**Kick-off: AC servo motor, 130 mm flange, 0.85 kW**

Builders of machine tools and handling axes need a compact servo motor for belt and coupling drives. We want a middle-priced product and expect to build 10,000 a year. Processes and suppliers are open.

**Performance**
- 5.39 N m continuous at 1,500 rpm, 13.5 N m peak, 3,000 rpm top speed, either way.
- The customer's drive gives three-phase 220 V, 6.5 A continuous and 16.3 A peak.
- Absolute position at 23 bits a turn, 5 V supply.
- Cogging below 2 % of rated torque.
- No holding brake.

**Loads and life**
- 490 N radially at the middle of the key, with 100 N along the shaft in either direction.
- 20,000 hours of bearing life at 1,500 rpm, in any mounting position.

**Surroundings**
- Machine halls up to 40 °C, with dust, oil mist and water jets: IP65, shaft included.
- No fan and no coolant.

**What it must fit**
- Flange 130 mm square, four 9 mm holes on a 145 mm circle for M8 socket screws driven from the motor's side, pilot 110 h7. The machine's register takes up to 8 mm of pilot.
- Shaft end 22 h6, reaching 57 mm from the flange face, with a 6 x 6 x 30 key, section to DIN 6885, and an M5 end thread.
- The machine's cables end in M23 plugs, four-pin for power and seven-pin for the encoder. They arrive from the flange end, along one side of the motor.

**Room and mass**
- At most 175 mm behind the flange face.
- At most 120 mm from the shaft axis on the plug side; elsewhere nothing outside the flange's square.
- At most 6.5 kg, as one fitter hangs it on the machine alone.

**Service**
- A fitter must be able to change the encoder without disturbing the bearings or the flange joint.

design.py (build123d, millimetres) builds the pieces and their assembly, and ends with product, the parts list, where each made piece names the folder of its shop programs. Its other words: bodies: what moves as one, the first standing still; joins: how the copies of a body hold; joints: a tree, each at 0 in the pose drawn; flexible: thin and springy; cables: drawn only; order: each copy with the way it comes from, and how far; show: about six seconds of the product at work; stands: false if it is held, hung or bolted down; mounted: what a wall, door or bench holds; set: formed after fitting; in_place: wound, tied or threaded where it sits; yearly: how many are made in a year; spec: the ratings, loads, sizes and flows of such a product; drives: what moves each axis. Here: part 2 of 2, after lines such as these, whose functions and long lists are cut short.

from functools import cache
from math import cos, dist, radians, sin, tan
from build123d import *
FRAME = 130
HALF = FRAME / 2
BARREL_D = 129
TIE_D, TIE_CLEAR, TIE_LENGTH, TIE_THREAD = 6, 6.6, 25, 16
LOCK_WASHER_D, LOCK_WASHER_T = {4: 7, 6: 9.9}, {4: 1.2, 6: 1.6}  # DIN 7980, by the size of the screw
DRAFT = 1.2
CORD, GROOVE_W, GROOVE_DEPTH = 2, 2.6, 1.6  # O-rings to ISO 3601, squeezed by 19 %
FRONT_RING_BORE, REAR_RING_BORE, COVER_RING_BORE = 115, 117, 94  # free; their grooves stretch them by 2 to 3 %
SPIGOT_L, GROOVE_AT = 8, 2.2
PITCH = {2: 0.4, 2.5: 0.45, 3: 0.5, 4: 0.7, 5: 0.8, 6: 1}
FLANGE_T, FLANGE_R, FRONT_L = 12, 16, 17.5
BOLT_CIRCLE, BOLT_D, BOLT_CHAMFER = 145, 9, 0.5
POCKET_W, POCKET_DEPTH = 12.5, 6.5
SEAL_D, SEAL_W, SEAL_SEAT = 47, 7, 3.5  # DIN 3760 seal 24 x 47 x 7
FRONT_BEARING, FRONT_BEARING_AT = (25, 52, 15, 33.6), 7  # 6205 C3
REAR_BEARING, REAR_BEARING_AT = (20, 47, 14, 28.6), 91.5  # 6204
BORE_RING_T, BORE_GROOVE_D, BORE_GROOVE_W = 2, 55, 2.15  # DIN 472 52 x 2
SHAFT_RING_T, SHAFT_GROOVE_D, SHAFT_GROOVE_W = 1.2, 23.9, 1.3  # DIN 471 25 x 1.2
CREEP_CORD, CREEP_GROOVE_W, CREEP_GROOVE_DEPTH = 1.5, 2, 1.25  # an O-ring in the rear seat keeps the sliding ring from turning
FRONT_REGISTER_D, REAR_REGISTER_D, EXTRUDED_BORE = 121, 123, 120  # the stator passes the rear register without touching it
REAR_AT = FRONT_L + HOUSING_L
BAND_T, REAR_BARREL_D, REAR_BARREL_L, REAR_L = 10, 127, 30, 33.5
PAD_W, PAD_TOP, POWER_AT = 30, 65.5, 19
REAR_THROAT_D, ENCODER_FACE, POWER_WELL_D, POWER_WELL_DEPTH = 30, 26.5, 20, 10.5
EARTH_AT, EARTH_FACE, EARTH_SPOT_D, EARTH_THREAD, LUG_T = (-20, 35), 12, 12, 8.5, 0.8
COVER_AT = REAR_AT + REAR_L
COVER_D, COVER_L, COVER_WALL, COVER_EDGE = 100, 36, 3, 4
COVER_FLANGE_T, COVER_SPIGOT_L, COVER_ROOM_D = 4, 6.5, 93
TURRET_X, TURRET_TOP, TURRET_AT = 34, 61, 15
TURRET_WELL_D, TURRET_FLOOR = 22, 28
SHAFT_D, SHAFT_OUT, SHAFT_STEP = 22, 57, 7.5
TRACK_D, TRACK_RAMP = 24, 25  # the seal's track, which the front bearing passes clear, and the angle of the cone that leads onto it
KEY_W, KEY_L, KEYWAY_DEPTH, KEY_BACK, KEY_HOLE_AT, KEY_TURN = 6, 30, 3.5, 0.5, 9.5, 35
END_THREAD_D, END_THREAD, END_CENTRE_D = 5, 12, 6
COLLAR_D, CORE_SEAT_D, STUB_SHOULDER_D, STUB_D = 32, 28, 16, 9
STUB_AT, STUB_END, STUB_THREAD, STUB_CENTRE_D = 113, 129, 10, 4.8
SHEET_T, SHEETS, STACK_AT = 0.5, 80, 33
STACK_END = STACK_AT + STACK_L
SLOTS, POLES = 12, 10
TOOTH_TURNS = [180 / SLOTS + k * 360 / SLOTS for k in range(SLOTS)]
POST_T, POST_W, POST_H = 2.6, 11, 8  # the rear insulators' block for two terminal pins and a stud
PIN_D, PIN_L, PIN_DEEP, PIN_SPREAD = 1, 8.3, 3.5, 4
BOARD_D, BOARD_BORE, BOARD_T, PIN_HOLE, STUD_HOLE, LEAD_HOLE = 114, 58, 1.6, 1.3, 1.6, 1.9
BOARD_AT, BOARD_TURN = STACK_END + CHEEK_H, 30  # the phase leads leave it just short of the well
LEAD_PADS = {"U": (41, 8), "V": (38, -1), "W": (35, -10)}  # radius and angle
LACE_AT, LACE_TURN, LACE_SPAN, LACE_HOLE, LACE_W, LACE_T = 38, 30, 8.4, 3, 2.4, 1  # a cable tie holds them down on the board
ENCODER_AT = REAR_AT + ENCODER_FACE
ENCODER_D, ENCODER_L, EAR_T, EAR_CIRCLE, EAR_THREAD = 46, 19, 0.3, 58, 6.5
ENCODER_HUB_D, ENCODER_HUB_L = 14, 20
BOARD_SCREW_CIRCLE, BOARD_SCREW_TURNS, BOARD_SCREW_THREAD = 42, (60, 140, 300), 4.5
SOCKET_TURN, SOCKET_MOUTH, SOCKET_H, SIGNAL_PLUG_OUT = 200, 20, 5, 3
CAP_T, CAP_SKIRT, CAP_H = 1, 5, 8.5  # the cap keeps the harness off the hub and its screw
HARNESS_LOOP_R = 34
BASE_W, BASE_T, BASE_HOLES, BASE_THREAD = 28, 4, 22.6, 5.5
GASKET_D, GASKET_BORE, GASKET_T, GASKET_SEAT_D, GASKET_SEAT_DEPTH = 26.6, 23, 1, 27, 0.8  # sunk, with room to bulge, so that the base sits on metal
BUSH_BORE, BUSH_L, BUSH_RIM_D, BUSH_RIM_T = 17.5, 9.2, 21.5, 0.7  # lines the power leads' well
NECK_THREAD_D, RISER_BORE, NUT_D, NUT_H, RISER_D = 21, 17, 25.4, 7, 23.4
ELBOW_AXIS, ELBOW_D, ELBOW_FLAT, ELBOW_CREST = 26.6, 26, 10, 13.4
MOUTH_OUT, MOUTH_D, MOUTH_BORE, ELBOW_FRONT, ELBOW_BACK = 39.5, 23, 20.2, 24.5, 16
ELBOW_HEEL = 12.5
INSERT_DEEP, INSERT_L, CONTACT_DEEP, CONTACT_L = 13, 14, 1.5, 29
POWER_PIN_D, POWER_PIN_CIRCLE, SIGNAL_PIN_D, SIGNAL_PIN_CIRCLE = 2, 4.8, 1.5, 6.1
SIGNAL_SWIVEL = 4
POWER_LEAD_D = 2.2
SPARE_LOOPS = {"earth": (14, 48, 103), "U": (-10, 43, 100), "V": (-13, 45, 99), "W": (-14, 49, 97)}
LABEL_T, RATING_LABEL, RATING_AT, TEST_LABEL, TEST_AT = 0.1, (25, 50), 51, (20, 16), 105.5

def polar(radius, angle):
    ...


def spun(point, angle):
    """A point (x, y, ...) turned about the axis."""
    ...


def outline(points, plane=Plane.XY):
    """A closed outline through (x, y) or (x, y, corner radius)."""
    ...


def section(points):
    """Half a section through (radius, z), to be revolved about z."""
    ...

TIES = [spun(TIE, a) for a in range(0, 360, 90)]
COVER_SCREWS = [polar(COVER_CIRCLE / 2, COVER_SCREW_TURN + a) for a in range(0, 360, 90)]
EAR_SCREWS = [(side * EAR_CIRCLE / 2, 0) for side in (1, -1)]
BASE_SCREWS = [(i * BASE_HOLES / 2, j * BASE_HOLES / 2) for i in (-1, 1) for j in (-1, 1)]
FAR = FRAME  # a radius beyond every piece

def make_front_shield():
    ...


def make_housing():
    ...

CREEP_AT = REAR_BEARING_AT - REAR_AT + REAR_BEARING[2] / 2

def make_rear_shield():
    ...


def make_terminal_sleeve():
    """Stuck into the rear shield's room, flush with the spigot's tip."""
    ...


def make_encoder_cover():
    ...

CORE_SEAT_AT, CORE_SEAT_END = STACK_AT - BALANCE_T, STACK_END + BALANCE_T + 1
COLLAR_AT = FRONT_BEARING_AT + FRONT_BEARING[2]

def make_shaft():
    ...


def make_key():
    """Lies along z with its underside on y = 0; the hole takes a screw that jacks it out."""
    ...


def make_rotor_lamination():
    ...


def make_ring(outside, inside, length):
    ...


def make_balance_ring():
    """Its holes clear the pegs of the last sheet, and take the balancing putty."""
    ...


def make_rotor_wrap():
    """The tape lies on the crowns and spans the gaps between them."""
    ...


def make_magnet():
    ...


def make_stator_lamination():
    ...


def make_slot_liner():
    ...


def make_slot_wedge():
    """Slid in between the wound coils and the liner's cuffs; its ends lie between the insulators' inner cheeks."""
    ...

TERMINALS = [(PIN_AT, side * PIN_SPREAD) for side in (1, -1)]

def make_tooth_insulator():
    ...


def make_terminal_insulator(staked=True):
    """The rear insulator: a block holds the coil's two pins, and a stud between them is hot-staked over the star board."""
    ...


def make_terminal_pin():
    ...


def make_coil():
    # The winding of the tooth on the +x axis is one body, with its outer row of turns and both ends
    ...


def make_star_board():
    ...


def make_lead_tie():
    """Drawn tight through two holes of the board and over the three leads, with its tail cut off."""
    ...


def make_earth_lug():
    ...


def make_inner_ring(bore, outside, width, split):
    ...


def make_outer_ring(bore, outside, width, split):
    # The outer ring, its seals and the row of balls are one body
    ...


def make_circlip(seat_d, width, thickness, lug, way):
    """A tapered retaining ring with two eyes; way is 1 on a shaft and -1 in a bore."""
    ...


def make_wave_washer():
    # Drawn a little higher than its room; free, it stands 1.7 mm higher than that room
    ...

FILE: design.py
def make_shaft_seal():
    r, lip = SEAL_D / 2, TRACK_D / 2
    with BuildPart() as seal:
        revolve(section([
            (r - 0.4, 0), (r, 0.4), (r, SEAL_W - 0.8), (r - 0.4, SEAL_W), (r - 1.8, SEAL_W), (r - 1.8, 2.6), (lip + 3, 2.6), (lip + 2.4, 6), (lip + 0.9, 6),
            (lip - 0.2, 4.8), (lip + 1, 2.4), (lip, 0.5), (lip + 0.4, 0), (lip + 3.2, 0, 0.5), (lip + 3.8, 1.2), (lip + 6.8, 1.2), (lip + 7.4, 0, 0.4)]), Axis.Z)
        with PolarLocations(lip + 5.3, 6, start_angle=20):
            Box(4, 1.6, 1.2, align=(Align.CENTER, Align.CENTER, Align.MIN))
    return seal.part


def make_o_ring(bore, cord):
    with BuildPart() as ring:
        Torus((bore + cord) / 2, cord / 2)
    return ring.part


def make_body_ring(register_d):
    """As stretched onto the root of its groove."""
    return make_o_ring(register_d - 2 * GROOVE_DEPTH, CORD)


def shank(d, length):
    return [(d / 2, 0), (d / 2, 0.12 * d - length), (0.38 * d, -length), (0, -length)]


def make_cap_screw(d, length):
    head, socket = {3: (5.5, 2.5), 4: (7, 3), 6: (10, 5)}[d]
    with BuildPart() as screw:
        revolve(section([(0, d), (0.45 * head, d), (head / 2, 0.9 * d), (head / 2, 0), *shank(d, length)]), Axis.Z)
        with BuildSketch(Plane.XY.offset(d)):
            RegularPolygon(socket / 2, 6, major_radius=False)
        extrude(amount=-0.55 * d, mode=Mode.SUBTRACT)
    return screw.part


def make_lock_washer(d):
    """Pressed flat."""
    with BuildPart() as washer:
        add(make_ring(LOCK_WASHER_D[d], d + 0.1, LOCK_WASHER_T[d]))
        Box(d, 0.5, 3 * LOCK_WASHER_T[d], align=(Align.MIN, Align.CENTER, Align.CENTER), mode=Mode.SUBTRACT)
    return washer.part


def make_pan_screw(d, length):
    head, height = 2 * d, {2: 1.6, 2.5: 2.1, 4: 3.1}[d]
    with BuildPart() as screw:
        revolve(section([(0, height), (head / 2, height, 0.55 * height), (head / 2, 0), *shank(d, length)]), Axis.Z)
        with BuildSketch(Plane.XY.offset(height)):
            Rectangle(0.95 * d, 0.24 * d)
            Rectangle(0.24 * d, 0.95 * d)
        extrude(amount=-0.55 * height, mode=Mode.SUBTRACT)
    return screw.part


# ---------------------------------------------------------------- encoder
HUB_START = STUB_AT - ENCODER_AT
BOARD_SCREWS = [polar(BOARD_SCREW_CIRCLE / 2, a) for a in BOARD_SCREW_TURNS]


def make_encoder_body():
    """The case with its spring plate, whose two ears are slotted for zeroing."""
    r, front = ENCODER_D / 2, 1.5
    with BuildPart() as body:
        revolve(section([(ENCODER_HUB_D / 2 + 0.1, front), (r - 0.5, front), (r, front + 0.5), (r, ENCODER_L), (r - 4, ENCODER_L), (r - 4, 12), (ENCODER_HUB_D / 2 + 0.1, 12)]), Axis.Z)
        for side in (1, -1):
            ear = [(12, front + 0.1), (12, front - EAR_T), (r + 1, front - EAR_T), (r + 1, 0), (EAR_CIRCLE / 2 + 4.5, 0), (EAR_CIRCLE / 2 + 4.5, EAR_T), (r + 1 + EAR_T, EAR_T), (r + 1 + EAR_T, front), (r - 1, front)]
            extrude(section([(side * x, z) for x, z in ear]), amount=9, both=True)
        with BuildSketch():
            for turn in (0, 180):
                with BuildLine(mode=Mode.PRIVATE) as path:
                    CenterArc((0, 0), EAR_CIRCLE / 2, turn - 10, 20)
                SlotArc(path.line.edge(), 3.2)
        extrude(amount=EAR_T, mode=Mode.SUBTRACT)
        with Locations(*[spun((x, y, ENCODER_L), SOCKET_TURN) for x, y in BOARD_SCREWS]):
            Hole(1, BOARD_SCREW_THREAD)
    return body.part


def make_encoder_board():
    with BuildPart() as board:
        add(make_ring(ENCODER_D, ENCODER_HUB_D + 2, BOARD_T))
        with Locations(*BOARD_SCREWS):
            Hole(1.1)
        with Locations((0, 0, BOARD_T)):
            with Locations((SOCKET_MOUTH - 3.5, 0)):
                Box(7, 14, SOCKET_H, align=(Align.CENTER, Align.CENTER, Align.MIN))
            for turn, size in ((100, (7, 7, 1.2)), (180, (5, 9, 1.6)), (230, (4, 5, 1.5)), (270, (3.2, 5, 1))):
                with PolarLocations(15.5, 1, start_angle=turn):
                    Box(*size, align=(Align.CENTER, Align.CENTER, Align.MIN))
        extrude(outline(signal_nose(), Plane.YZ.offset(SOCKET_MOUTH)), amount=5, dir=(-1, 0, 0), mode=Mode.SUBTRACT)
    return board.part


def signal_nose():
    """The keyed section of the encoder plug, across x."""
    low, high = BOARD_T + 0.7, BOARD_T + SOCKET_H - 0.7
    return [(-6, low), (6, low), (6, high - 1), (5, high), (-6, high)]


def make_signal_plug():
    with BuildPart() as plug:
        extrude(outline(signal_nose(), Plane.YZ.offset(SOCKET_MOUTH)), amount=5, dir=(-1, 0, 0))
        with Locations((SOCKET_MOUTH, 0, BOARD_T + 0.3)):
            Box(SIGNAL_PLUG_OUT, 14, SOCKET_H - 0.3, align=(Align.MIN, Align.CENTER, Align.MIN))
    return plug.part


def make_encoder_cap():
    """Pushed over the case, with z = 0 at the case's end; the plug goes in through its window."""
    r = ENCODER_D / 2
    with BuildPart() as cap:
        revolve(section([(r + 0.3, -CAP_SKIRT), (r + CAP_T, -CAP_SKIRT), (r + CAP_T, CAP_H + CAP_T, 1.5), (0, CAP_H + CAP_T), (0, CAP_H), (r + 0.1, CAP_H, 0.5),
                         (r + 0.1, 0), (r, 0), (r, 0.5 - CAP_SKIRT)]), Axis.Z)
        with Locations((r, 0, BOARD_T)):
            Box(10, 14.6, SOCKET_H + 0.3, align=(Align.CENTER, Align.CENTER, Align.MIN), mode=Mode.SUBTRACT)
    return cap.part


def make_encoder_hub():
    """The hollow hub with its code disc."""
    r, end = ENCODER_HUB_D / 2, HUB_START + ENCODER_HUB_L
    floor = STUB_END - ENCODER_AT + 1
    with BuildPart() as hub:
        revolve(section([(STUB_D / 2 + 0.3, HUB_START), (r, HUB_START), (r, 14), (18, 14), (18, 15), (r, 15), (r, end), (2.2, end), (2.2, floor), (STUB_D / 2, floor), (STUB_D / 2, HUB_START + 0.3)]), Axis.Z)
    return hub.part


# ---------------------------------------------------------------- receptacles and labels
def make_gasket():
    return make_ring(GASKET_D, GASKET_BORE, GASKET_T)


def make_lead_bush():
    """Hangs by its rim from z = 0."""
    r, bore = POWER_WELL_D / 2 - 0.05, BUSH_BORE / 2
    with BuildPart() as bush:
        revolve(section([(bore, BUSH_RIM_T, 0.4), (bore, -BUSH_L, 0.7), (r, -BUSH_L, 0.4), (r, 0), (BUSH_RIM_D / 2, 0), (BUSH_RIM_D / 2, BUSH_RIM_T)]), Axis.Z)
    return bush.part


def make_receptacle_base():
    with BuildPart() as base:
        with BuildSketch():
            RectangleRounded(BASE_W, BASE_W, (BASE_W - BASE_HOLES) / 2)
            Circle(RISER_BORE / 2, mode=Mode.SUBTRACT)
            with Locations(*BASE_SCREWS):
                Circle(1.4, mode=Mode.SUBTRACT)
        extrude(amount=BASE_T)
        chamfer(base.faces().sort_by(Axis.Z)[-1].outer_wire().edges(), 0.2)
        with Locations((0, 0, BASE_T)):
            add(make_ring(NECK_THREAD_D, RISER_BORE, NUT_H - 1))
    return base.part


ALONG_MOUTH = Plane(origin=(0, -MOUTH_OUT, ELBOW_AXIS), x_dir=(-1, 0, 0), z_dir=(0, 1, 0))


def make_elbow():
    """The swivelling shell with its retaining nut; the mouth has an M23 x 1 thread."""
    r, front, mouth, nut_top = ELBOW_D / 2, MOUTH_OUT - ELBOW_FRONT, MOUTH_D / 2, BASE_T + NUT_H
    with BuildPart() as elbow:
        # Body: round, with flanks that rise to a flat crest; its back is rounded and its front coned
        with BuildSketch(ALONG_MOUTH.offset(front)):
            Circle(r)
            add(outline([polar(r, 38), (ELBOW_FLAT / 2 + 0.8, ELBOW_CREST, 2.5), (-ELBOW_FLAT / 2 - 0.8, ELBOW_CREST, 2.5), polar(r, 142)]))
        extrude(amount=ELBOW_FRONT + ELBOW_BACK)
        extrude(outline([(-r - 0.2, -MOUTH_OUT), (r + 0.2, -MOUTH_OUT), (r + 0.2, ELBOW_BACK - 0.2, ELBOW_HEEL), (-r - 0.2, ELBOW_BACK - 0.2, ELBOW_HEEL)]), amount=2 * ELBOW_AXIS, dir=(0, 0, 1), mode=Mode.INTERSECT)
        top = ELBOW_AXIS + ELBOW_CREST + 0.1
        extrude(outline([(-MOUTH_OUT, 0), (ELBOW_BACK - 0.1, 0), (ELBOW_BACK - 0.1, top, 1.5), (-MOUTH_OUT, top)], Plane.YZ), amount=ELBOW_D, both=True, mode=Mode.INTERSECT)
        revolve(outline([(mouth + 0.3, front), (r + 3, front + 3.5), (r + 3, front)], Plane(origin=ALONG_MOUTH.origin)), Axis(ALONG_MOUTH.origin, (0, 1, 0)), mode=Mode.SUBTRACT)
        # Mouth: lead-in, thread, relief and collar
        thread = [p for k in range(7) for p in ((mouth - 0.5, 2.5 + k), (mouth, 3 + k))]
        revolve(outline([(0, 0), (mouth - 0.9, 0), (mouth - 0.5, 0.5), *thread, (mouth - 0.5, 9.5), (mouth - 0.5, 11), (mouth + 0.2, 11.3), (mouth + 0.2, 13), (mouth - 0.3, 13.3), (mouth - 0.3, front + 1), (0, front + 1)],
                        Plane(origin=ALONG_MOUTH.origin)), Axis(ALONG_MOUTH.origin, (0, 1, 0)))
        # Riser and fluted nut
        revolve(section([(0, BASE_T), (NUT_D / 2, BASE_T), (NUT_D / 2, nut_top - 0.5), (NUT_D / 2 - 0.5, nut_top), (RISER_D / 2 - 0.4, nut_top), (RISER_D / 2 - 0.4, nut_top + 0.8),
                         (RISER_D / 2 + 0.4, nut_top + 1), (RISER_D / 2 + 0.4, nut_top + 2.5), (RISER_D / 2, nut_top + 3), (RISER_D / 2, ELBOW_AXIS), (0, ELBOW_AXIS)]), Axis.Z)
        with PolarLocations(NUT_D / 2 + 2.2, 8, start_angle=45):
            Cylinder(2.9, nut_top + 0.5, align=(Align.CENTER, Align.CENTER, Align.MIN), mode=Mode.SUBTRACT)
        # Bores
        Cylinder(NECK_THREAD_D / 2, nut_top - 0.5, align=(Align.CENTER, Align.CENTER, Align.MIN), mode=Mode.SUBTRACT)
        Cylinder(RISER_BORE / 2, ELBOW_AXIS, align=(Align.CENTER, Align.CENTER, Align.MIN), mode=Mode.SUBTRACT)
        with Locations(ALONG_MOUTH):
            Cylinder(MOUTH_BORE / 2, MOUTH_OUT + RISER_BORE / 2 + 0.5, align=(Align.CENTER, Align.CENTER, Align.MIN), mode=Mode.SUBTRACT)
    return elbow.part


POWER_PINS = [polar(POWER_PIN_CIRCLE, a) for a in range(0, 360, 90)]  # earth, U, V, W
SIGNAL_PINS = [(0, 0)] + [polar(SIGNAL_PIN_CIRCLE, a) for a in range(30, 360, 60)]


def make_insert(pins, pin_d):
    """The insulator of the pins, with a sleeve that lines the mouth and a coding rib."""
    with BuildPart() as insert:
        revolve(section([(0, INSERT_DEEP), (MOUTH_BORE / 2 - 0.5, INSERT_DEEP), (MOUTH_BORE / 2 - 0.4, 0.6), (MOUTH_BORE / 2, 0.6), (MOUTH_BORE / 2, INSERT_DEEP + INSERT_L), (0, INSERT_DEEP + INSERT_L)]), Axis.Z)
        with Locations((0, MOUTH_BORE / 2 - 0.7, 1)):
            Box(1.6, 1, INSERT_DEEP, align=(Align.CENTER, Align.CENTER, Align.MIN))
        with Locations(*pins):
            Hole(pin_d / 2)
    return insert.part


def make_contact(d):
    with BuildPart() as pin:
        Cylinder(d / 2, CONTACT_L, align=(Align.CENTER, Align.CENTER, Align.MIN))
        fillet(pin.edges().sort_by(Axis.Z)[0], 0.45 * d)
    return pin.part


def make_label(size, radius):
    """Wraps a barrel of that radius about the z axis, on its -x side."""
    with BuildPart() as label:
        with BuildSketch(Plane.YZ):
            RectangleRounded(2 * radius * sin(size[0] / 2 / radius), size[1], 2)
        extrude(amount=-FAR)
        Cylinder(radius + LABEL_T, FRAME, mode=Mode.INTERSECT)
        Cylinder(radius, FRAME, mode=Mode.SUBTRACT)
    return label.part


TEST_LABEL_R = REAR_BARREL_D / 2 - 0.23


def make_rating_label():
    return make_label(RATING_LABEL, BARREL_D / 2)


def make_test_label():
    return make_label(TEST_LABEL, TEST_LABEL_R)


# ---------------------------------------------------------------- places
MOTOR = Plane(origin=(0, 0, HALF), x_dir=(-1, 0, 0), z_dir=(0, 1, 0)).location
FLIP = Rot(180, 0, 0)


def at(depth, x=0, y=0, turn=0):
    return MOTOR * Pos(x, y, depth) * Rot(0, 0, turn)


def on_rotor(depth, turn=0):
    return at(depth, turn=KEY_TURN + turn)


POWER_BASE = Pos(0, REAR_AT + POWER_AT, HALF + PAD_TOP)
SIGNAL_BASE = Pos(-TURRET_X, COVER_AT + TURRET_AT, HALF + TURRET_TOP)
SIGNAL_ELBOW = SIGNAL_BASE * Rot(0, 0, SIGNAL_SWIVEL)
POWER_MOUTH, SIGNAL_MOUTH = POWER_BASE * ALONG_MOUTH.location, SIGNAL_ELBOW * ALONG_MOUTH.location
STAR_BOARD = at(BOARD_AT, turn=BOARD_TURN)
LACE = STAR_BOARD * Rot(0, 0, LACE_TURN) * Pos(LACE_AT, 0)
ENCODER_BOARD = at(ENCODER_AT + ENCODER_L, turn=SOCKET_TURN)
EARTH = at(REAR_AT + EARTH_FACE, *EARTH_AT) * FLIP
RING_MIDDLE = GROOVE_AT + GROOVE_W / 2

if __name__ == "__main__":
    stator_sheet, rotor_sheet = make_stator_lamination(), make_rotor_lamination()
    liner, wedge, coil, magnet, balance_ring = make_slot_liner(), make_slot_wedge(), make_coil(), make_magnet(), make_balance_ring()
    front_cap, rear_cap, terminal_pin = make_tooth_insulator(), make_terminal_insulator(), make_terminal_pin()
    body_screw, cover_screw, ear_screw, base_screw = make_cap_screw(TIE_D, TIE_LENGTH), make_cap_screw(3, 10), make_cap_screw(3, 6), make_pan_screw(2.5, 8)
    ear_washer, gasket, base, elbow = make_ring(7, 3.2, 0.5), make_gasket(), make_receptacle_base(), make_elbow()
    lock_washer, small_lock_washer, board_screw = make_lock_washer(TIE_D), make_lock_washer(4), make_pan_screw(2, 5)
    power_pin, signal_pin = make_contact(POWER_PIN_D), make_contact(SIGNAL_PIN_D)
    assembly = Compound(children=[
        at(FRONT_L) * make_housing(),  # Housing-1
        at(0) * make_front_shield(),  # Front shield-1
        at(REAR_AT) * make_rear_shield(),  # Rear shield-1
        at(REAR_AT) * make_terminal_sleeve(),  # Terminal sleeve-1
        at(COVER_AT) * make_encoder_cover(),  # Encoder cover-1
        *[at(POCKET_DEPTH, x, y) * FLIP * body_screw for x, y in TIES],  # Body screw
        *[at(REAR_AT + BAND_T, x, y) * lock_washer for x, y in TIES],  # Lock washer
        *[at(REAR_AT + BAND_T + LOCK_WASHER_T[TIE_D], x, y) * body_screw for x, y in TIES],  # Body screw
        *[at(COVER_AT + COVER_FLANGE_T, x, y) * cover_screw for x, y in COVER_SCREWS],  # Cover screw
        at(FRONT_L + RING_MIDDLE) * make_body_ring(FRONT_REGISTER_D),  # Front O-ring-1
        at(REAR_AT - RING_MIDDLE) * make_body_ring(REAR_REGISTER_D),  # Rear O-ring-1
        at(COVER_AT - RING_MIDDLE) * make_body_ring(COVER_D),  # Cover O-ring-1
        at(REAR_AT + CREEP_AT) * make_o_ring(REAR_BEARING[1], CREEP_CORD),  # Bearing O-ring-1
        at(SEAL_SEAT - SEAL_W) * make_shaft_seal(),  # Shaft seal-1
        *[at(STACK_AT + k * SHEET_T) * stator_sheet for k in range(SHEETS)],  # Stator lamination
        *[at(STACK_AT, turn=a - 180 / SLOTS) * liner for a in TOOTH_TURNS],  # Slot liner
        *[at(STACK_AT, turn=a - 180 / SLOTS) * wedge for a in TOOTH_TURNS],  # Slot wedge
        *[at(STACK_AT, turn=a) * FLIP * front_cap for a in TOOTH_TURNS],  # Tooth insulator
        *[at(STACK_END, turn=a) * rear_cap for a in TOOTH_TURNS],  # Terminal insulator
        *[at(STACK_END, turn=a) * Pos(x, y, POST_H - PIN_DEEP) * terminal_pin for a in TOOTH_TURNS for x, y in TERMINALS],  # Terminal pin
        *[at(STACK_AT, turn=a) * coil for a in TOOTH_TURNS],  # Coil
        STAR_BOARD * make_star_board(),  # Star board-1
        LACE * make_lead_tie(),  # Lead tie-1
        EARTH * make_earth_lug(),  # Earth lug-1
        EARTH * Pos(0, 0, LUG_T) * small_lock_washer,  # Small lock washer-1
        EARTH * Pos(0, 0, LUG_T + LOCK_WASHER_T[4]) * make_pan_screw(4, 8),  # Earth screw-1
        on_rotor(0) * make_shaft(),  # Shaft-1
        on_rotor(KEY_BACK - SHAFT_OUT) * Pos(0, SHAFT_D / 2 - KEYWAY_DEPTH) * make_key(),  # Key-1
        *[on_rotor(STACK_AT + k * SHEET_T) * rotor_sheet for k in range(SHEETS)],  # Rotor lamination
        *[on_rotor(depth) * balance_ring for depth in (CORE_SEAT_AT, STACK_END)],  # Balance ring
        *[on_rotor(STACK_AT, k * 360 / POLES) * magnet for k in range(POLES)],  # Magnet
        on_rotor(STACK_AT) * make_rotor_wrap(),  # Rotor wrap-1
        at(FRONT_BEARING_AT) * make_inner_ring(*FRONT_BEARING),  # Front bearing inner-1
        at(FRONT_BEARING_AT) * make_outer_ring(*FRONT_BEARING),  # Front bearing outer-1
        at(REAR_BEARING_AT) * make_inner_ring(*REAR_BEARING),  # Rear bearing inner-1
        at(REAR_BEARING_AT) * make_outer_ring(*REAR_BEARING),  # Rear bearing outer-1
        at(COLLAR_AT) * make_circlip(BORE_GROOVE_D, 4.7, BORE_RING_T, 6.7, -1),  # Bore circlip-1
        on_rotor(FRONT_BEARING_AT - SHAFT_RING_T) * make_circlip(SHAFT_GROOVE_D, 3, SHAFT_RING_T, 4.4, 1),  # Shaft circlip-1
        at(REAR_BEARING_AT + REAR_BEARING[2]) * make_wave_washer(),  # Wave washer-1
        at(ENCODER_AT) * make_encoder_body(),  # Encoder body-1
        ENCODER_BOARD * make_encoder_board(),  # Encoder board-1
        *[ENCODER_BOARD * Pos(x, y, BOARD_T) * board_screw for x, y in BOARD_SCREWS],  # Board screw
        on_rotor(ENCODER_AT) * make_encoder_hub(),  # Encoder hub-1
        on_rotor(STUB_AT + ENCODER_HUB_L) * small_lock_washer,  # Small lock washer-2
        on_rotor(STUB_AT + ENCODER_HUB_L + LOCK_WASHER_T[4]) * make_cap_screw(4, 12),  # Hub screw-1
        *[at(ENCODER_AT + EAR_T, x, y) * ear_washer for x, y in EAR_SCREWS],  # Ear washer
        *[at(ENCODER_AT + EAR_T + 0.5, x, y) * ear_screw for x, y in EAR_SCREWS],  # Ear screw
        ENCODER_BOARD * make_encoder_cap(),  # Encoder cap-1
        ENCODER_BOARD * make_signal_plug(),  # Encoder plug-1
        POWER_BASE * Pos(0, 0, -GASKET_SEAT_DEPTH) * make_lead_bush(),  # Lead bush-1
        *[place * Pos(0, 0, -(GASKET_SEAT_DEPTH + GASKET_T) / 2) * gasket for place in (POWER_BASE, SIGNAL_BASE)],  # Receptacle gasket
        *[place * base for place in (POWER_BASE, SIGNAL_BASE)],  # Receptacle base
        *[place * Pos(x, y, BASE_T) * base_screw for place in (POWER_BASE, SIGNAL_BASE) for x, y in BASE_SCREWS],  # Base screw
        POWER_BASE * elbow,  # Power elbow-1
        POWER_MOUTH * make_insert(POWER_PINS, POWER_PIN_D),  # Power insert-1
        *[POWER_MOUTH * Pos(x, y, CONTACT_DEEP - (k == 0)) * power_pin for k, (x, y) in enumerate(POWER_PINS)],  # Power pin
        SIGNAL_ELBOW * elbow,  # Signal elbow-1
        SIGNAL_MOUTH * make_insert(SIGNAL_PINS, SIGNAL_PIN_D),  # Signal insert-1
        *[SIGNAL_MOUTH * Pos(x, y, CONTACT_DEEP) * signal_pin for x, y in SIGNAL_PINS],  # Signal pin
        at(RATING_AT) * make_rating_label(),  # Rating label-1
        at(TEST_AT) * Pos(-TEST_LABEL_R, 0) * Rot(0, DRAFT, 0) * Pos(TEST_LABEL_R, 0) * make_test_label(),  # Test label-1
    ])


# ---------------------------------------------------------------- product
def copies(name, count, first=1):
    return [f"{name}-{k}" for k in range(first, first + count)]


def via(place, x, y, z, heading):
    """A point of a cable's way on the frame, with its direction there."""
    start, ahead = (place * Pos(x, y, z)).position, (place * Pos(Vector(x, y, z) + Vector(heading).normalized())).position
    return ["frame", [round(v, 2) for v in start], [round(v, 3) for v in ahead - start]]


def down_the_riser(mouth, base, pin):
    """From the back of a pin round the elbow and down through its base."""
    lane, start = (-0.6 * pin[0], 0.6 * pin[1]), CONTACT_DEEP + CONTACT_L - 1
    bend = MOUTH_OUT - start + lane[1]
    return [via(mouth, *pin, start, (0, 0, 1)), via(base, *lane, ELBOW_AXIS + pin[1] - bend, (0, 0, -1)),
            via(base, *lane, 0, (0, 0, -1)), via(base, *lane, -POWER_WELL_DEPTH, (0, 0, -1))]


def round_the_axis(radius, depth, angles, way):
    """Along an arc about the shaft, with rising angles if way is 1."""
    return [via(at(depth), *polar(radius, a), 0, (*polar(way, a + 90), 0)) for a in angles]


def spare_loop(pin, lead, *end):
    """From a power pin down the well, out to the side and back by a half circle to that y and depth: too short to reach the shaft."""
    x, *start = SPARE_LOOPS[lead]
    way, middle, across = x / abs(x), [(a + b) / 2 for a, b in zip(start, end)], [b - a for a, b in zip(start, end)]
    return [*down_the_riser(POWER_MOUTH, POWER_BASE, pin)[:-1], via(MOTOR, x, *start, (way, 0, 0)),
            via(MOTOR, x + way * dist(start, end) / 2, *middle, (0, *across)), *[via(MOTOR, back, *end, (-way, 0, 0)) for back in (x, 0)]]


def earth_lead(pin):
    height = 1.9
    return {"d": POWER_LEAD_D, "finish": "#9ab520 rubber", "through": [
        *spare_loop(pin, "earth", EARTH_AT[1], REAR_AT + EARTH_FACE - height), via(EARTH, 12.5, 0, height, (-1, 0, 0))]}


def phase_lead(pin, phase, finish):
    """Round its loop and under the tie to its hole in the star board."""
    (radius, angle), height = LEAD_PADS[phase], BOARD_T + POWER_LEAD_D / 2
    lane = (radius - LACE_AT) * POWER_LEAD_D / (LEAD_PADS["U"][0] - LACE_AT)
    return {"d": POWER_LEAD_D, "finish": finish, "through": [
        *spare_loop(pin, phase, LACE_AT + lane, BOARD_AT + height), via(LACE, lane, LACE_W, height, (0, -1, 0)), via(LACE, lane, -LACE_W, height, (0, -1, 0)),
        via(STAR_BOARD, *polar(radius, angle), height, (*polar(1, angle - 90), 0))]}


def signal_core(pin, way, finish):
    """Its loop round the encoder lets the cover stand 70 mm off while the plug is put in."""
    radius, height = HARNESS_LOOP_R - 1.3 * way, BOARD_T + SOCKET_H / 2
    depth = ENCODER_AT + ENCODER_L + height
    return {"d": 1, "finish": finish, "through": [
        *down_the_riser(SIGNAL_MOUTH, SIGNAL_BASE, pin), via(at(depth), radius - 2.5, TURRET_FLOOR + 2, 0, (0, -1, 0)),
        *round_the_axis(radius, depth, (360, 315, 270, SOCKET_TURN + 28), -1),
        via(ENCODER_BOARD, SOCKET_MOUTH + SIGNAL_PLUG_OUT, 1.5 * way, height, (-1, 0, 0))]}


def thread(male, d, pitch, start, end):
    return {"male": male, "d": d, "pitch": pitch, "from": list(start), "to": list(end)}


def blind(d, mouth, way, length):
    return thread(False, d, PITCH[d], mouth, [m + w * length for m, w in zip(mouth, way)])


def stacked(sheets):
    """The die's own work: it delivers the sheets as one pack."""
    return [{"put": sheets[:1]}, *[{"put": [sheet], "from": BACK, "travel": 2} for sheet in sheets[1:]]]


def receptacle_steps(k, elbow_parts):
    """The leads pass through gasket, base and elbow; their crimped pins clip into the keyed insert in front of the mouth."""
    return [{"put": [f"Receptacle gasket-{k}"], "from": UP, "travel": 10}, {"put": [f"Receptacle base-{k}"], "from": UP, "travel": 10},
            {"put": copies("Base screw", 4, 4 * k - 3), "from": UP, "travel": 20}, {"put": elbow_parts, "from": UP, "travel": 15}]


FORWARD, BACK, UP = [0, -1, 0], [0, 1, 0], [0, 0, 1]
STATOR_SHEETS, ROTOR_SHEETS = copies("Stator lamination", SHEETS), copies("Rotor lamination", SHEETS)
LINERS, COILS, MAGNETS = copies("Slot liner", SLOTS), copies("Coil", SLOTS), copies("Magnet", POLES)
FRONT_CAPS, REAR_CAPS = copies("Tooth insulator", SLOTS), copies("Terminal insulator", SLOTS)
WEDGES, PINS = copies("Slot wedge", SLOTS), copies("Terminal pin", 2 * SLOTS)
POWER_ELBOW = ["Power elbow-1", "Power insert-1", *copies("Power pin", 4)]
SIGNAL_ELBOW_PARTS = ["Signal elbow-1", "Signal insert-1", *copies("Signal pin", 7)]
ENCODER = "absolute encoder, 23 bit, 46 mm, 9 mm hollow shaft, with spring plate, 5 V 0.15 A"
POWER_RECEPTACLE = "M23 angled power receptacle, 3 + PE pins, 630 V 28 A, IP67"
SIGNAL_RECEPTACLE = "M23 angled signal receptacle, 7 pins, 125 V 7 A, IP67"
ELBOW_THREAD = [thread(False, NECK_THREAD_D, 1, (0, 0, BASE_T), (0, 0, BASE_T + NUT_H - 0.5))]
BLACK = "#141414 paint"

product = {
    "name": "AC servo motor, 130 mm flange, 0.85 kW",
    "yearly": 10000,
    "pieces": {
        "Front shield": {"folder": "front_shield", "material": "aluminium A380", "finish": "aluminium", "inside": BLACK},
        "Housing": {"folder": "housing", "material": "aluminium 6063-T6", "finish": BLACK},
        "Rear shield": {"folder": "rear_shield", "material": "aluminium A380", "finish": BLACK},
        "Encoder cover": {"folder": "encoder_cover", "material": "aluminium A380", "finish": BLACK},
        "Shaft": {"folder": "shaft", "material": "alloy steel 42CrMo4", "finish": "steel"},
        # The strip of both cores is bought fully processed, with an insulating coat on both faces
        "Stator lamination": {"folder": "stator_lamination", "material": "electrical steel M400-50A", "finish": "steel"},
        "Rotor lamination": {"folder": "rotor_lamination", "material": "electrical steel M400-50A", "finish": "steel"},
        "Balance ring": {"folder": "balance_ring", "material": "aluminium 5052-H32", "finish": "aluminium"},
        "Tooth insulator": {"folder": "tooth_insulator", "material": "PPS-GF40", "finish": "#6b5a3e plastic"},
        "Terminal insulator": {"folder": "terminal_insulator", "material": "PPS-GF40", "finish": "#6b5a3e plastic", "set": True},
        # Liner and wedge are a class F laminate of polyester film and fleece
        "Slot liner": {"folder": "slot_liner", "material": "PET", "finish": "white plastic", "flexible": True},
        "Slot wedge": {"folder": "slot_wedge", "material": "PET", "finish": "white plastic", "flexible": True},
        "Star board": {"folder": "star_board", "material": "FR4", "finish": "green plastic"},
        "Receptacle gasket": {"folder": "receptacle_gasket", "material": "rubber NBR", "finish": "black rubber"},
        "Rating label": {"bought": "blank self-adhesive polyester label 50 x 25", "material": "PET", "finish": "#eef0f4 plastic", "grams": 0.2},
        "Test label": {"bought": "blank self-adhesive polyester label 20 x 16", "material": "PET", "finish": "#eef0f4 plastic", "grams": 0.05},
        # Only the wire and the tape are bought: the maker winds the coils on the teeth and the wrap on the rotor
        "Coil": {"bought": "enamelled copper winding wire 0.9 mm, class F, 36 turns", "material": "copper", "finish": "copper", "grams": 26},

        # The magnets are sintered NdFeB, north and south outwards by turns, and the wrap is glass in cured resin
        "Magnet": {"bought": "crowned arc magnet NdFeB N45SH, R37.5 and R26, 3.5 x 18.5 x 40, nickel-plated", "material": "steel", "finish": "nickel", "grams": 18.3},
        "Rotor wrap": {"bought": "resin-impregnated glass banding tape 0.3 mm", "material": "fabric", "finish": "#d9d2a8 plastic", "grams": 6},
        "Key": {"bought": "parallel key 6 x 6 x 30, section to DIN 6885, with jacking thread M3", "material": "steel C45", "finish": "steel", "grams": 8},
        "Front bearing inner": {"bought": "BEARING 6205"},
        "Front bearing outer": {"bought": "BEARING 6205"},
        "Rear bearing inner": {"bought": "BEARING 6204"},
        "Rear bearing outer": {"bought": "BEARING 6204"},
        "Bore circlip": {"bought": "circlip DIN 472 52 x 2", "material": "spring steel", "finish": "blackened steel", "grams": 9, "flexible": True},
        "Shaft circlip": {"bought": "circlip DIN 471 25 x 1.2", "material": "spring steel", "finish": "blackened steel", "grams": 2, "flexible": True},
        "Wave washer": {"bought": "wave spring washer 46 x 40 x 0.7 for a 47 mm bearing, 3 waves, free height 4.2, 175 N at 2.5", "material": "spring steel", "finish": "blackened steel", "grams": 2.3, "flexible": True},
        "Shaft seal": {"bought": "radial shaft seal DIN 3760 AS 24 x 47 x 7 NBR", "material": "rubber NBR", "finish": "black rubber", "grams": 12},
        "Front O-ring": {"bought": f"ORING {FRONT_RING_BORE}x{CORD}", "material": "rubber NBR"},
        "Rear O-ring": {"bought": f"ORING {REAR_RING_BORE}x{CORD}", "material": "rubber NBR"},
        "Cover O-ring": {"bought": f"ORING {COVER_RING_BORE}x{CORD}", "material": "rubber NBR"},
        "Bearing O-ring": {"bought": f"ORING {REAR_BEARING[1]}x{CREEP_CORD}", "material": "rubber NBR"},
        # Screws without a lock washer are set with a medium thread locker
        "Body screw": {"bought": f"ISO4762 M{TIE_D}x{TIE_LENGTH}", "finish": "zinc steel"},
        "Lock washer": {"bought": "spring lock washer DIN 7980 M6", "material": "spring steel", "finish": "zinc steel", "grams": 0.6},
        "Small lock washer": {"bought": "spring lock washer DIN 7980 M4", "material": "spring steel", "finish": "zinc steel", "grams": 0.2},
        "Board screw": {"bought": "ISO7045 M2x5"},
        "Cover screw": {"bought": "ISO4762 M3x10", "finish": "zinc steel"},
        "Hub screw": {"bought": "ISO4762 M4x12"},
        "Ear screw": {"bought": "ISO4762 M3x6"},
        "Ear washer": {"bought": "ISO7089 M3"},
        "Earth screw": {"bought": "ISO7045 M4x8"},
        "Base screw": {"bought": "ISO7045 M2.5x8", "finish": "zinc steel"},
        "Earth lug": {"bought": "ring terminal M4 for 1.5 mm2, earth", "material": "copper", "finish": "tin", "grams": 1},
        "Terminal pin": {"bought": "tinned coil terminal pin 1 x 8.3 with a barbed shank, 10 A", "material": "phosphor bronze", "finish": "tin", "grams": 0.06},
        "Lead tie": {"bought": "cable tie 2.4 x 100, PA46, for 150 C", "material": "PA6", "finish": "#e8dfc4 plastic", "grams": 0.15, "flexible": True},
        "Encoder body": {"bought": ENCODER, "material": "aluminium 6061-T6", "finish": "aluminium", "grams": 55,
                         "threads": [blind(2, spun((x, y, ENCODER_L), SOCKET_TURN), (0, 0, -1), BOARD_SCREW_THREAD) for x, y in BOARD_SCREWS]},
        "Encoder board": {"bought": "reading board of the 23-bit encoder, with its socket, 5 V 0.15 A", "material": "FR4", "finish": "#1d5a32 plastic", "grams": 7},
        "Encoder hub": {"bought": ENCODER, "material": "stainless steel 304", "finish": "steel", "grams": 18},
        "Encoder cap": {"bought": "push-on dust cap of the 46 mm encoder", "material": "PC", "finish": "black plastic", "grams": 4},
        "Encoder plug": {"bought": "keyed wire-to-board plug, 7 ways, 1.5 mm pitch", "material": "PA6", "finish": "white plastic", "grams": 1},
        "Terminal sleeve": {"bought": "self-adhesive insulating tape 15 x 0.25, class F polyester laminate, 5 kV", "material": "PET", "finish": "white plastic", "grams": 1.8, "flexible": True},
        "Lead bush": {"bought": "nylon insulating bush for a 20 mm hole", "material": "PA6", "finish": "black plastic", "grams": 0.8},
        # Base and elbow are sold as one receptacle, whose elbow is swivelled aside to reach the base's screws
        "Receptacle base": {"bought": "flange base 28 x 28 for M23 angled receptacles", "material": "zinc", "finish": "nickel", "grams": 15,
                            "threads": [thread(True, NECK_THREAD_D, 1, (0, 0, BASE_T), (0, 0, BASE_T + NUT_H - 1))]},
        "Power elbow": {"bought": POWER_RECEPTACLE, "material": "zinc", "finish": "nickel", "grams": 70, "threads": ELBOW_THREAD},
        "Power insert": {"bought": POWER_RECEPTACLE, "material": "PA6", "finish": "black plastic", "grams": 6},
        "Power pin": {"bought": POWER_RECEPTACLE, "material": "brass C360", "finish": "gold", "grams": 0.8},
        "Signal elbow": {"bought": SIGNAL_RECEPTACLE, "material": "zinc", "finish": "nickel", "grams": 70, "threads": ELBOW_THREAD},
        "Signal insert": {"bought": SIGNAL_RECEPTACLE, "material": "PA6", "finish": "black plastic", "grams": 6},
        "Signal pin": {"bought": SIGNAL_RECEPTACLE, "material": "brass C360", "finish": "gold", "grams": 0.4},
    },
    "bodies": {
        "frame": ["Housing-1"],
        "rotor": ["Shaft-1", "Key-1", *ROTOR_SHEETS, *copies("Balance ring", 2), *MAGNETS, "Rotor wrap-1", "Front bearing inner-1",
                  "Rear bearing inner-1", "Shaft circlip-1", "Encoder hub-1", "Small lock washer-2", "Hub screw-1"],
    },
    "joins": [
        # The die interlocks the sheets of each core to a pack
        *[[a, b, "press"] for pack in (STATOR_SHEETS, ROTOR_SHEETS) for a, b in zip(pack, pack[1:])],
        # A bonded shrink fit: the stator's rim and shoulder are wetted with a retaining compound for 180 C, and the hot housing is shrunk over it
        ["Stator lamination-1", "Housing-1", "glue"],
        *[[sheet, "Housing-1", "press"] for sheet in STATOR_SHEETS[1:]],
        # The impregnating resin sets liners, wedges, insulators and coils fast
        *[[cap, STATOR_SHEETS[0], "glue"] for cap in FRONT_CAPS],
        *[[cap, STATOR_SHEETS[-1], "glue"] for cap in REAR_CAPS],
        *[[coil, part, "glue"] for parts in (LINERS, FRONT_CAPS, REAR_CAPS) for coil, part in zip(COILS, parts)],
        *[[wedge, liner, "glue"] for wedge, liner in zip(WEDGES, LINERS)],
        *[[pin, parts[k // 2], how] for parts, how in ((REAR_CAPS, "press"), (COILS, "solder")) for k, pin in enumerate(PINS)],
        *[[cap, "Star board-1", "stake"] for cap in REAR_CAPS],
        *[[pin, "Star board-1", "solder"] for pin in PINS],
        ["Lead tie-1", "Star board-1", "tie"],
        # The plug is held by its own latch
        ["Encoder plug-1", "Encoder board-1", "press"],
        ["Encoder cap-1", "Encoder body-1", "press"],
        *[[part, "Shaft-1", "press"] for part in (*ROTOR_SHEETS, *copies("Balance ring", 2), "Front bearing inner-1", "Rear bearing inner-1", "Key-1")],
        # The fixed bearing goes into the warmed shield with retaining compound, so that it neither creeps nor slides when hot
        ["Front bearing outer-1", "Front shield-1", "press"],
        # Each magnet is glued to all the rotor's sheets
        *[[magnet, ROTOR_SHEETS[SHEETS // 2], "glue"] for magnet in MAGNETS],
        *[["Rotor wrap-1", magnet, "glue"] for magnet in MAGNETS],
        ["Shaft seal-1", "Front shield-1", "press"],
        # The sleeve's adhesive is a thermosetting acrylic for 155 C; its ends lap by 10 mm
        ["Terminal sleeve-1", "Rear shield-1", "glue"],
        ["Rating label-1", "Housing-1", "glue"],
        ["Test label-1", "Rear shield-1", "glue"],
    ],
    "joints": [{"name": "shaft", "type": "hinge", "on": "frame", "moves": "rotor", "at": [0, 0, HALF], "axis": BACK}],
    # All twelve coils and ten magnets drive the shaft
    "drives": [{"joint": "shaft", "by": ["Coil-1", "Magnet-1"], "rated": 5.39, "peak": 13.5, "speed": 3000 * 6, "brake": False}],
    # Rails, both from the servo drive in its cabinet, which also holds the fuses, the overload trip and the stop circuit:
    #   motor: 3 x 220 V AC, 6.5 A rated and 16.3 A peak; power pins U, V, W -> three 1.5 mm2 leads for 180 C ->
    #          star board -> terminal pins -> four coils in series a phase -> star point on the board
    #   earth: the leading power pin -> 1.5 mm2 lead -> earth lug, under its own screw in the rear shield
    #   encoder: 5 V 0.15 A, 0 V, data pair, 3.6 V battery pair and shield; signal pins -> seven cores -> encoder plug
    # There is no brake, fan or temperature sensor.
    "cables": [
        earth_lead(POWER_PINS[0]),
        *[phase_lead(pin, phase, f"{colour} rubber") for pin, phase, colour in zip(POWER_PINS[1:], "UVW", ("red", "blue", "black"))],
        *[signal_core(pin, way, f"{colour} rubber")
          for pin, way, colour in zip(SIGNAL_PINS, (0, -2, 1, 2, 3, -1, -3), ("grey", "red", "black", "blue", "white", "brown", "yellow"))],
    ],
    "order": [
        {"put": ["Housing-1"]},
        {"group": "stator", "steps": [
            *stacked(STATOR_SHEETS),
            {"put": LINERS, "from": BACK, "travel": 50},
            {"put": FRONT_CAPS, "from": FORWARD, "travel": 10},
            {"put": REAR_CAPS, "from": BACK, "travel": 10},
            {"put": PINS, "from": BACK, "travel": 10},
            {"put": COILS, "in_place": "wound"},
            {"put": WEDGES, "from": FORWARD, "travel": 60},
            {"group": "board", "steps": [{"put": ["Star board-1"]}, {"put": ["Lead tie-1"], "in_place": "tied"}]},
            {"put": ["@board"], "from": BACK, "travel": 15}]},
        {"put": ["@stator"], "from": BACK, "travel": 75},
        {"group": "drive end", "steps": [
            {"put": ["Front shield-1"]},
            {"put": ["Front bearing outer-1", "Front bearing inner-1"], "from": BACK, "travel": 25},
            {"put": ["Bore circlip-1"], "from": BACK, "travel": 10},
            {"put": ["Front O-ring-1"], "from": BACK, "travel": 10},
            {"group": "rotor", "steps": [
                {"put": ["Shaft-1"]},
                {"put": ["Balance ring-1"], "from": BACK, "travel": 105},
                {"group": "rotor pack", "steps": stacked(ROTOR_SHEETS)},
                {"put": ["@rotor pack"], "from": BACK, "travel": 100},
                {"put": MAGNETS, "from": BACK, "travel": 100},
                {"put": ["Balance ring-2"], "from": BACK, "travel": 60},
                {"put": ["Rotor wrap-1"], "in_place": "wound"},
                # The cured and balanced rotor stands with its drive end on the anvil; a sleeve presses the bearing's inner ring only
                {"put": ["Rear bearing inner-1", "Rear bearing outer-1"], "from": BACK, "travel": 45}]},
            # The ram bears on the shoulder of the encoder's stub; a tube through the empty seal seat backs the front bearing's inner ring
            {"put": ["@rotor"], "from": BACK, "travel": 90},
            {"put": ["Shaft circlip-1"], "from": FORWARD, "travel": 70}]},
        {"put": ["@drive end"], "from": FORWARD, "travel": 120},
        {"put": copies("Body screw", 4), "from": FORWARD, "travel": 30},
        {"group": "rear end", "steps": [
            {"put": ["Rear shield-1"]},
            {"put": ["Terminal sleeve-1"], "from": FORWARD, "travel": 20},
            {"put": ["Lead bush-1"], "from": UP, "travel": 15},
            {"put": ["Earth lug-1"], "from": FORWARD, "travel": 25},
            {"put": ["Small lock washer-1"], "from": FORWARD, "travel": 25},
            {"put": ["Earth screw-1"], "from": FORWARD, "travel": 30},
            {"put": ["Rear O-ring-1"], "from": FORWARD, "travel": 10},
            {"put": ["Wave washer-1"], "from": FORWARD, "travel": 35},
            {"put": ["Bearing O-ring-1"], "from": FORWARD, "travel": 25}]},
        # The leads are drawn out through the well as the shield closes; their spare goes back under it as the power insert is pushed home
        {"put": ["@rear end"], "from": BACK, "travel": 70},
        {"put": copies("Lock washer", 4), "from": BACK, "travel": 30},
        {"put": copies("Body screw", 4, 5), "from": BACK, "travel": 50},
        *receptacle_steps(1, POWER_ELBOW),
        {"put": ["Shaft seal-1"], "from": FORWARD, "travel": 65},
        # The encoder is delivered whole, with its board screwed on
        {"group": "encoder", "steps": [{"put": ["Encoder body-1", "Encoder hub-1"]}, {"put": ["Encoder board-1"], "from": BACK, "travel": 10},
                                       {"put": copies("Board screw", 3), "from": BACK, "travel": 10}]},
        {"put": ["@encoder"], "from": BACK, "travel": 25},
        {"put": ["Small lock washer-2"], "from": BACK, "travel": 10},
        {"put": ["Hub screw-1"], "from": BACK, "travel": 20},
        {"put": copies("Ear washer", 2), "from": BACK, "travel": 30},
        {"put": copies("Ear screw", 2), "from": BACK, "travel": 35},
        {"put": ["Encoder cap-1"], "from": BACK, "travel": 20},
        {"group": "cover", "steps": [{"put": ["Encoder cover-1"]}, *receptacle_steps(2, SIGNAL_ELBOW_PARTS), {"put": ["Cover O-ring-1"], "from": FORWARD, "travel": 10}]},
        {"put": ["Encoder plug-1"], "from": via(ENCODER_BOARD, 0, 0, 0, (1, 0, 0))[2], "travel": 12},
        {"put": ["@cover"], "from": BACK, "travel": 50},
        {"put": copies("Cover screw", 4), "from": BACK, "travel": 45},
        {"put": ["Key-1"], "from": via(on_rotor(0), 0, 0, 0, (0, 1, 0))[2], "travel": 10},
        {"put": ["Rating label-1", "Test label-1"], "from": [1, 0, 0], "travel": 10},
    ],
    "show": [{"move": {"shaft": 90}, "seconds": 0.8}, {"move": {"shaft": 270}, "seconds": 0.9}, {"move": {"shaft": -90}, "seconds": 1.3},
             {"move": {"shaft": 1080}, "seconds": 3, "steady": True}],
    "stands": False,
    "mounted": ["Front shield-1"],
    "spec": {
        "grams": 5600, "volts": 220, "watts": 850, "ip": 65,
        "mates": [["Front shield-1", f"PCD {BOLT_CIRCLE}"], ["Shaft-1", f"M{END_THREAD_D}"]],
        "loads": [{"on": "Shaft-1", "newtons": 490, "way": [0, 0, -1], "at": [0, -SHAFT_OUT + KEY_L / 2, HALF]},
                  {"on": "Shaft-1", "newtons": 100, "way": BACK, "at": [0, -SHAFT_OUT, HALF]},
                  {"joint": "shaft", "newton_metres": 13.5}],
    },
}
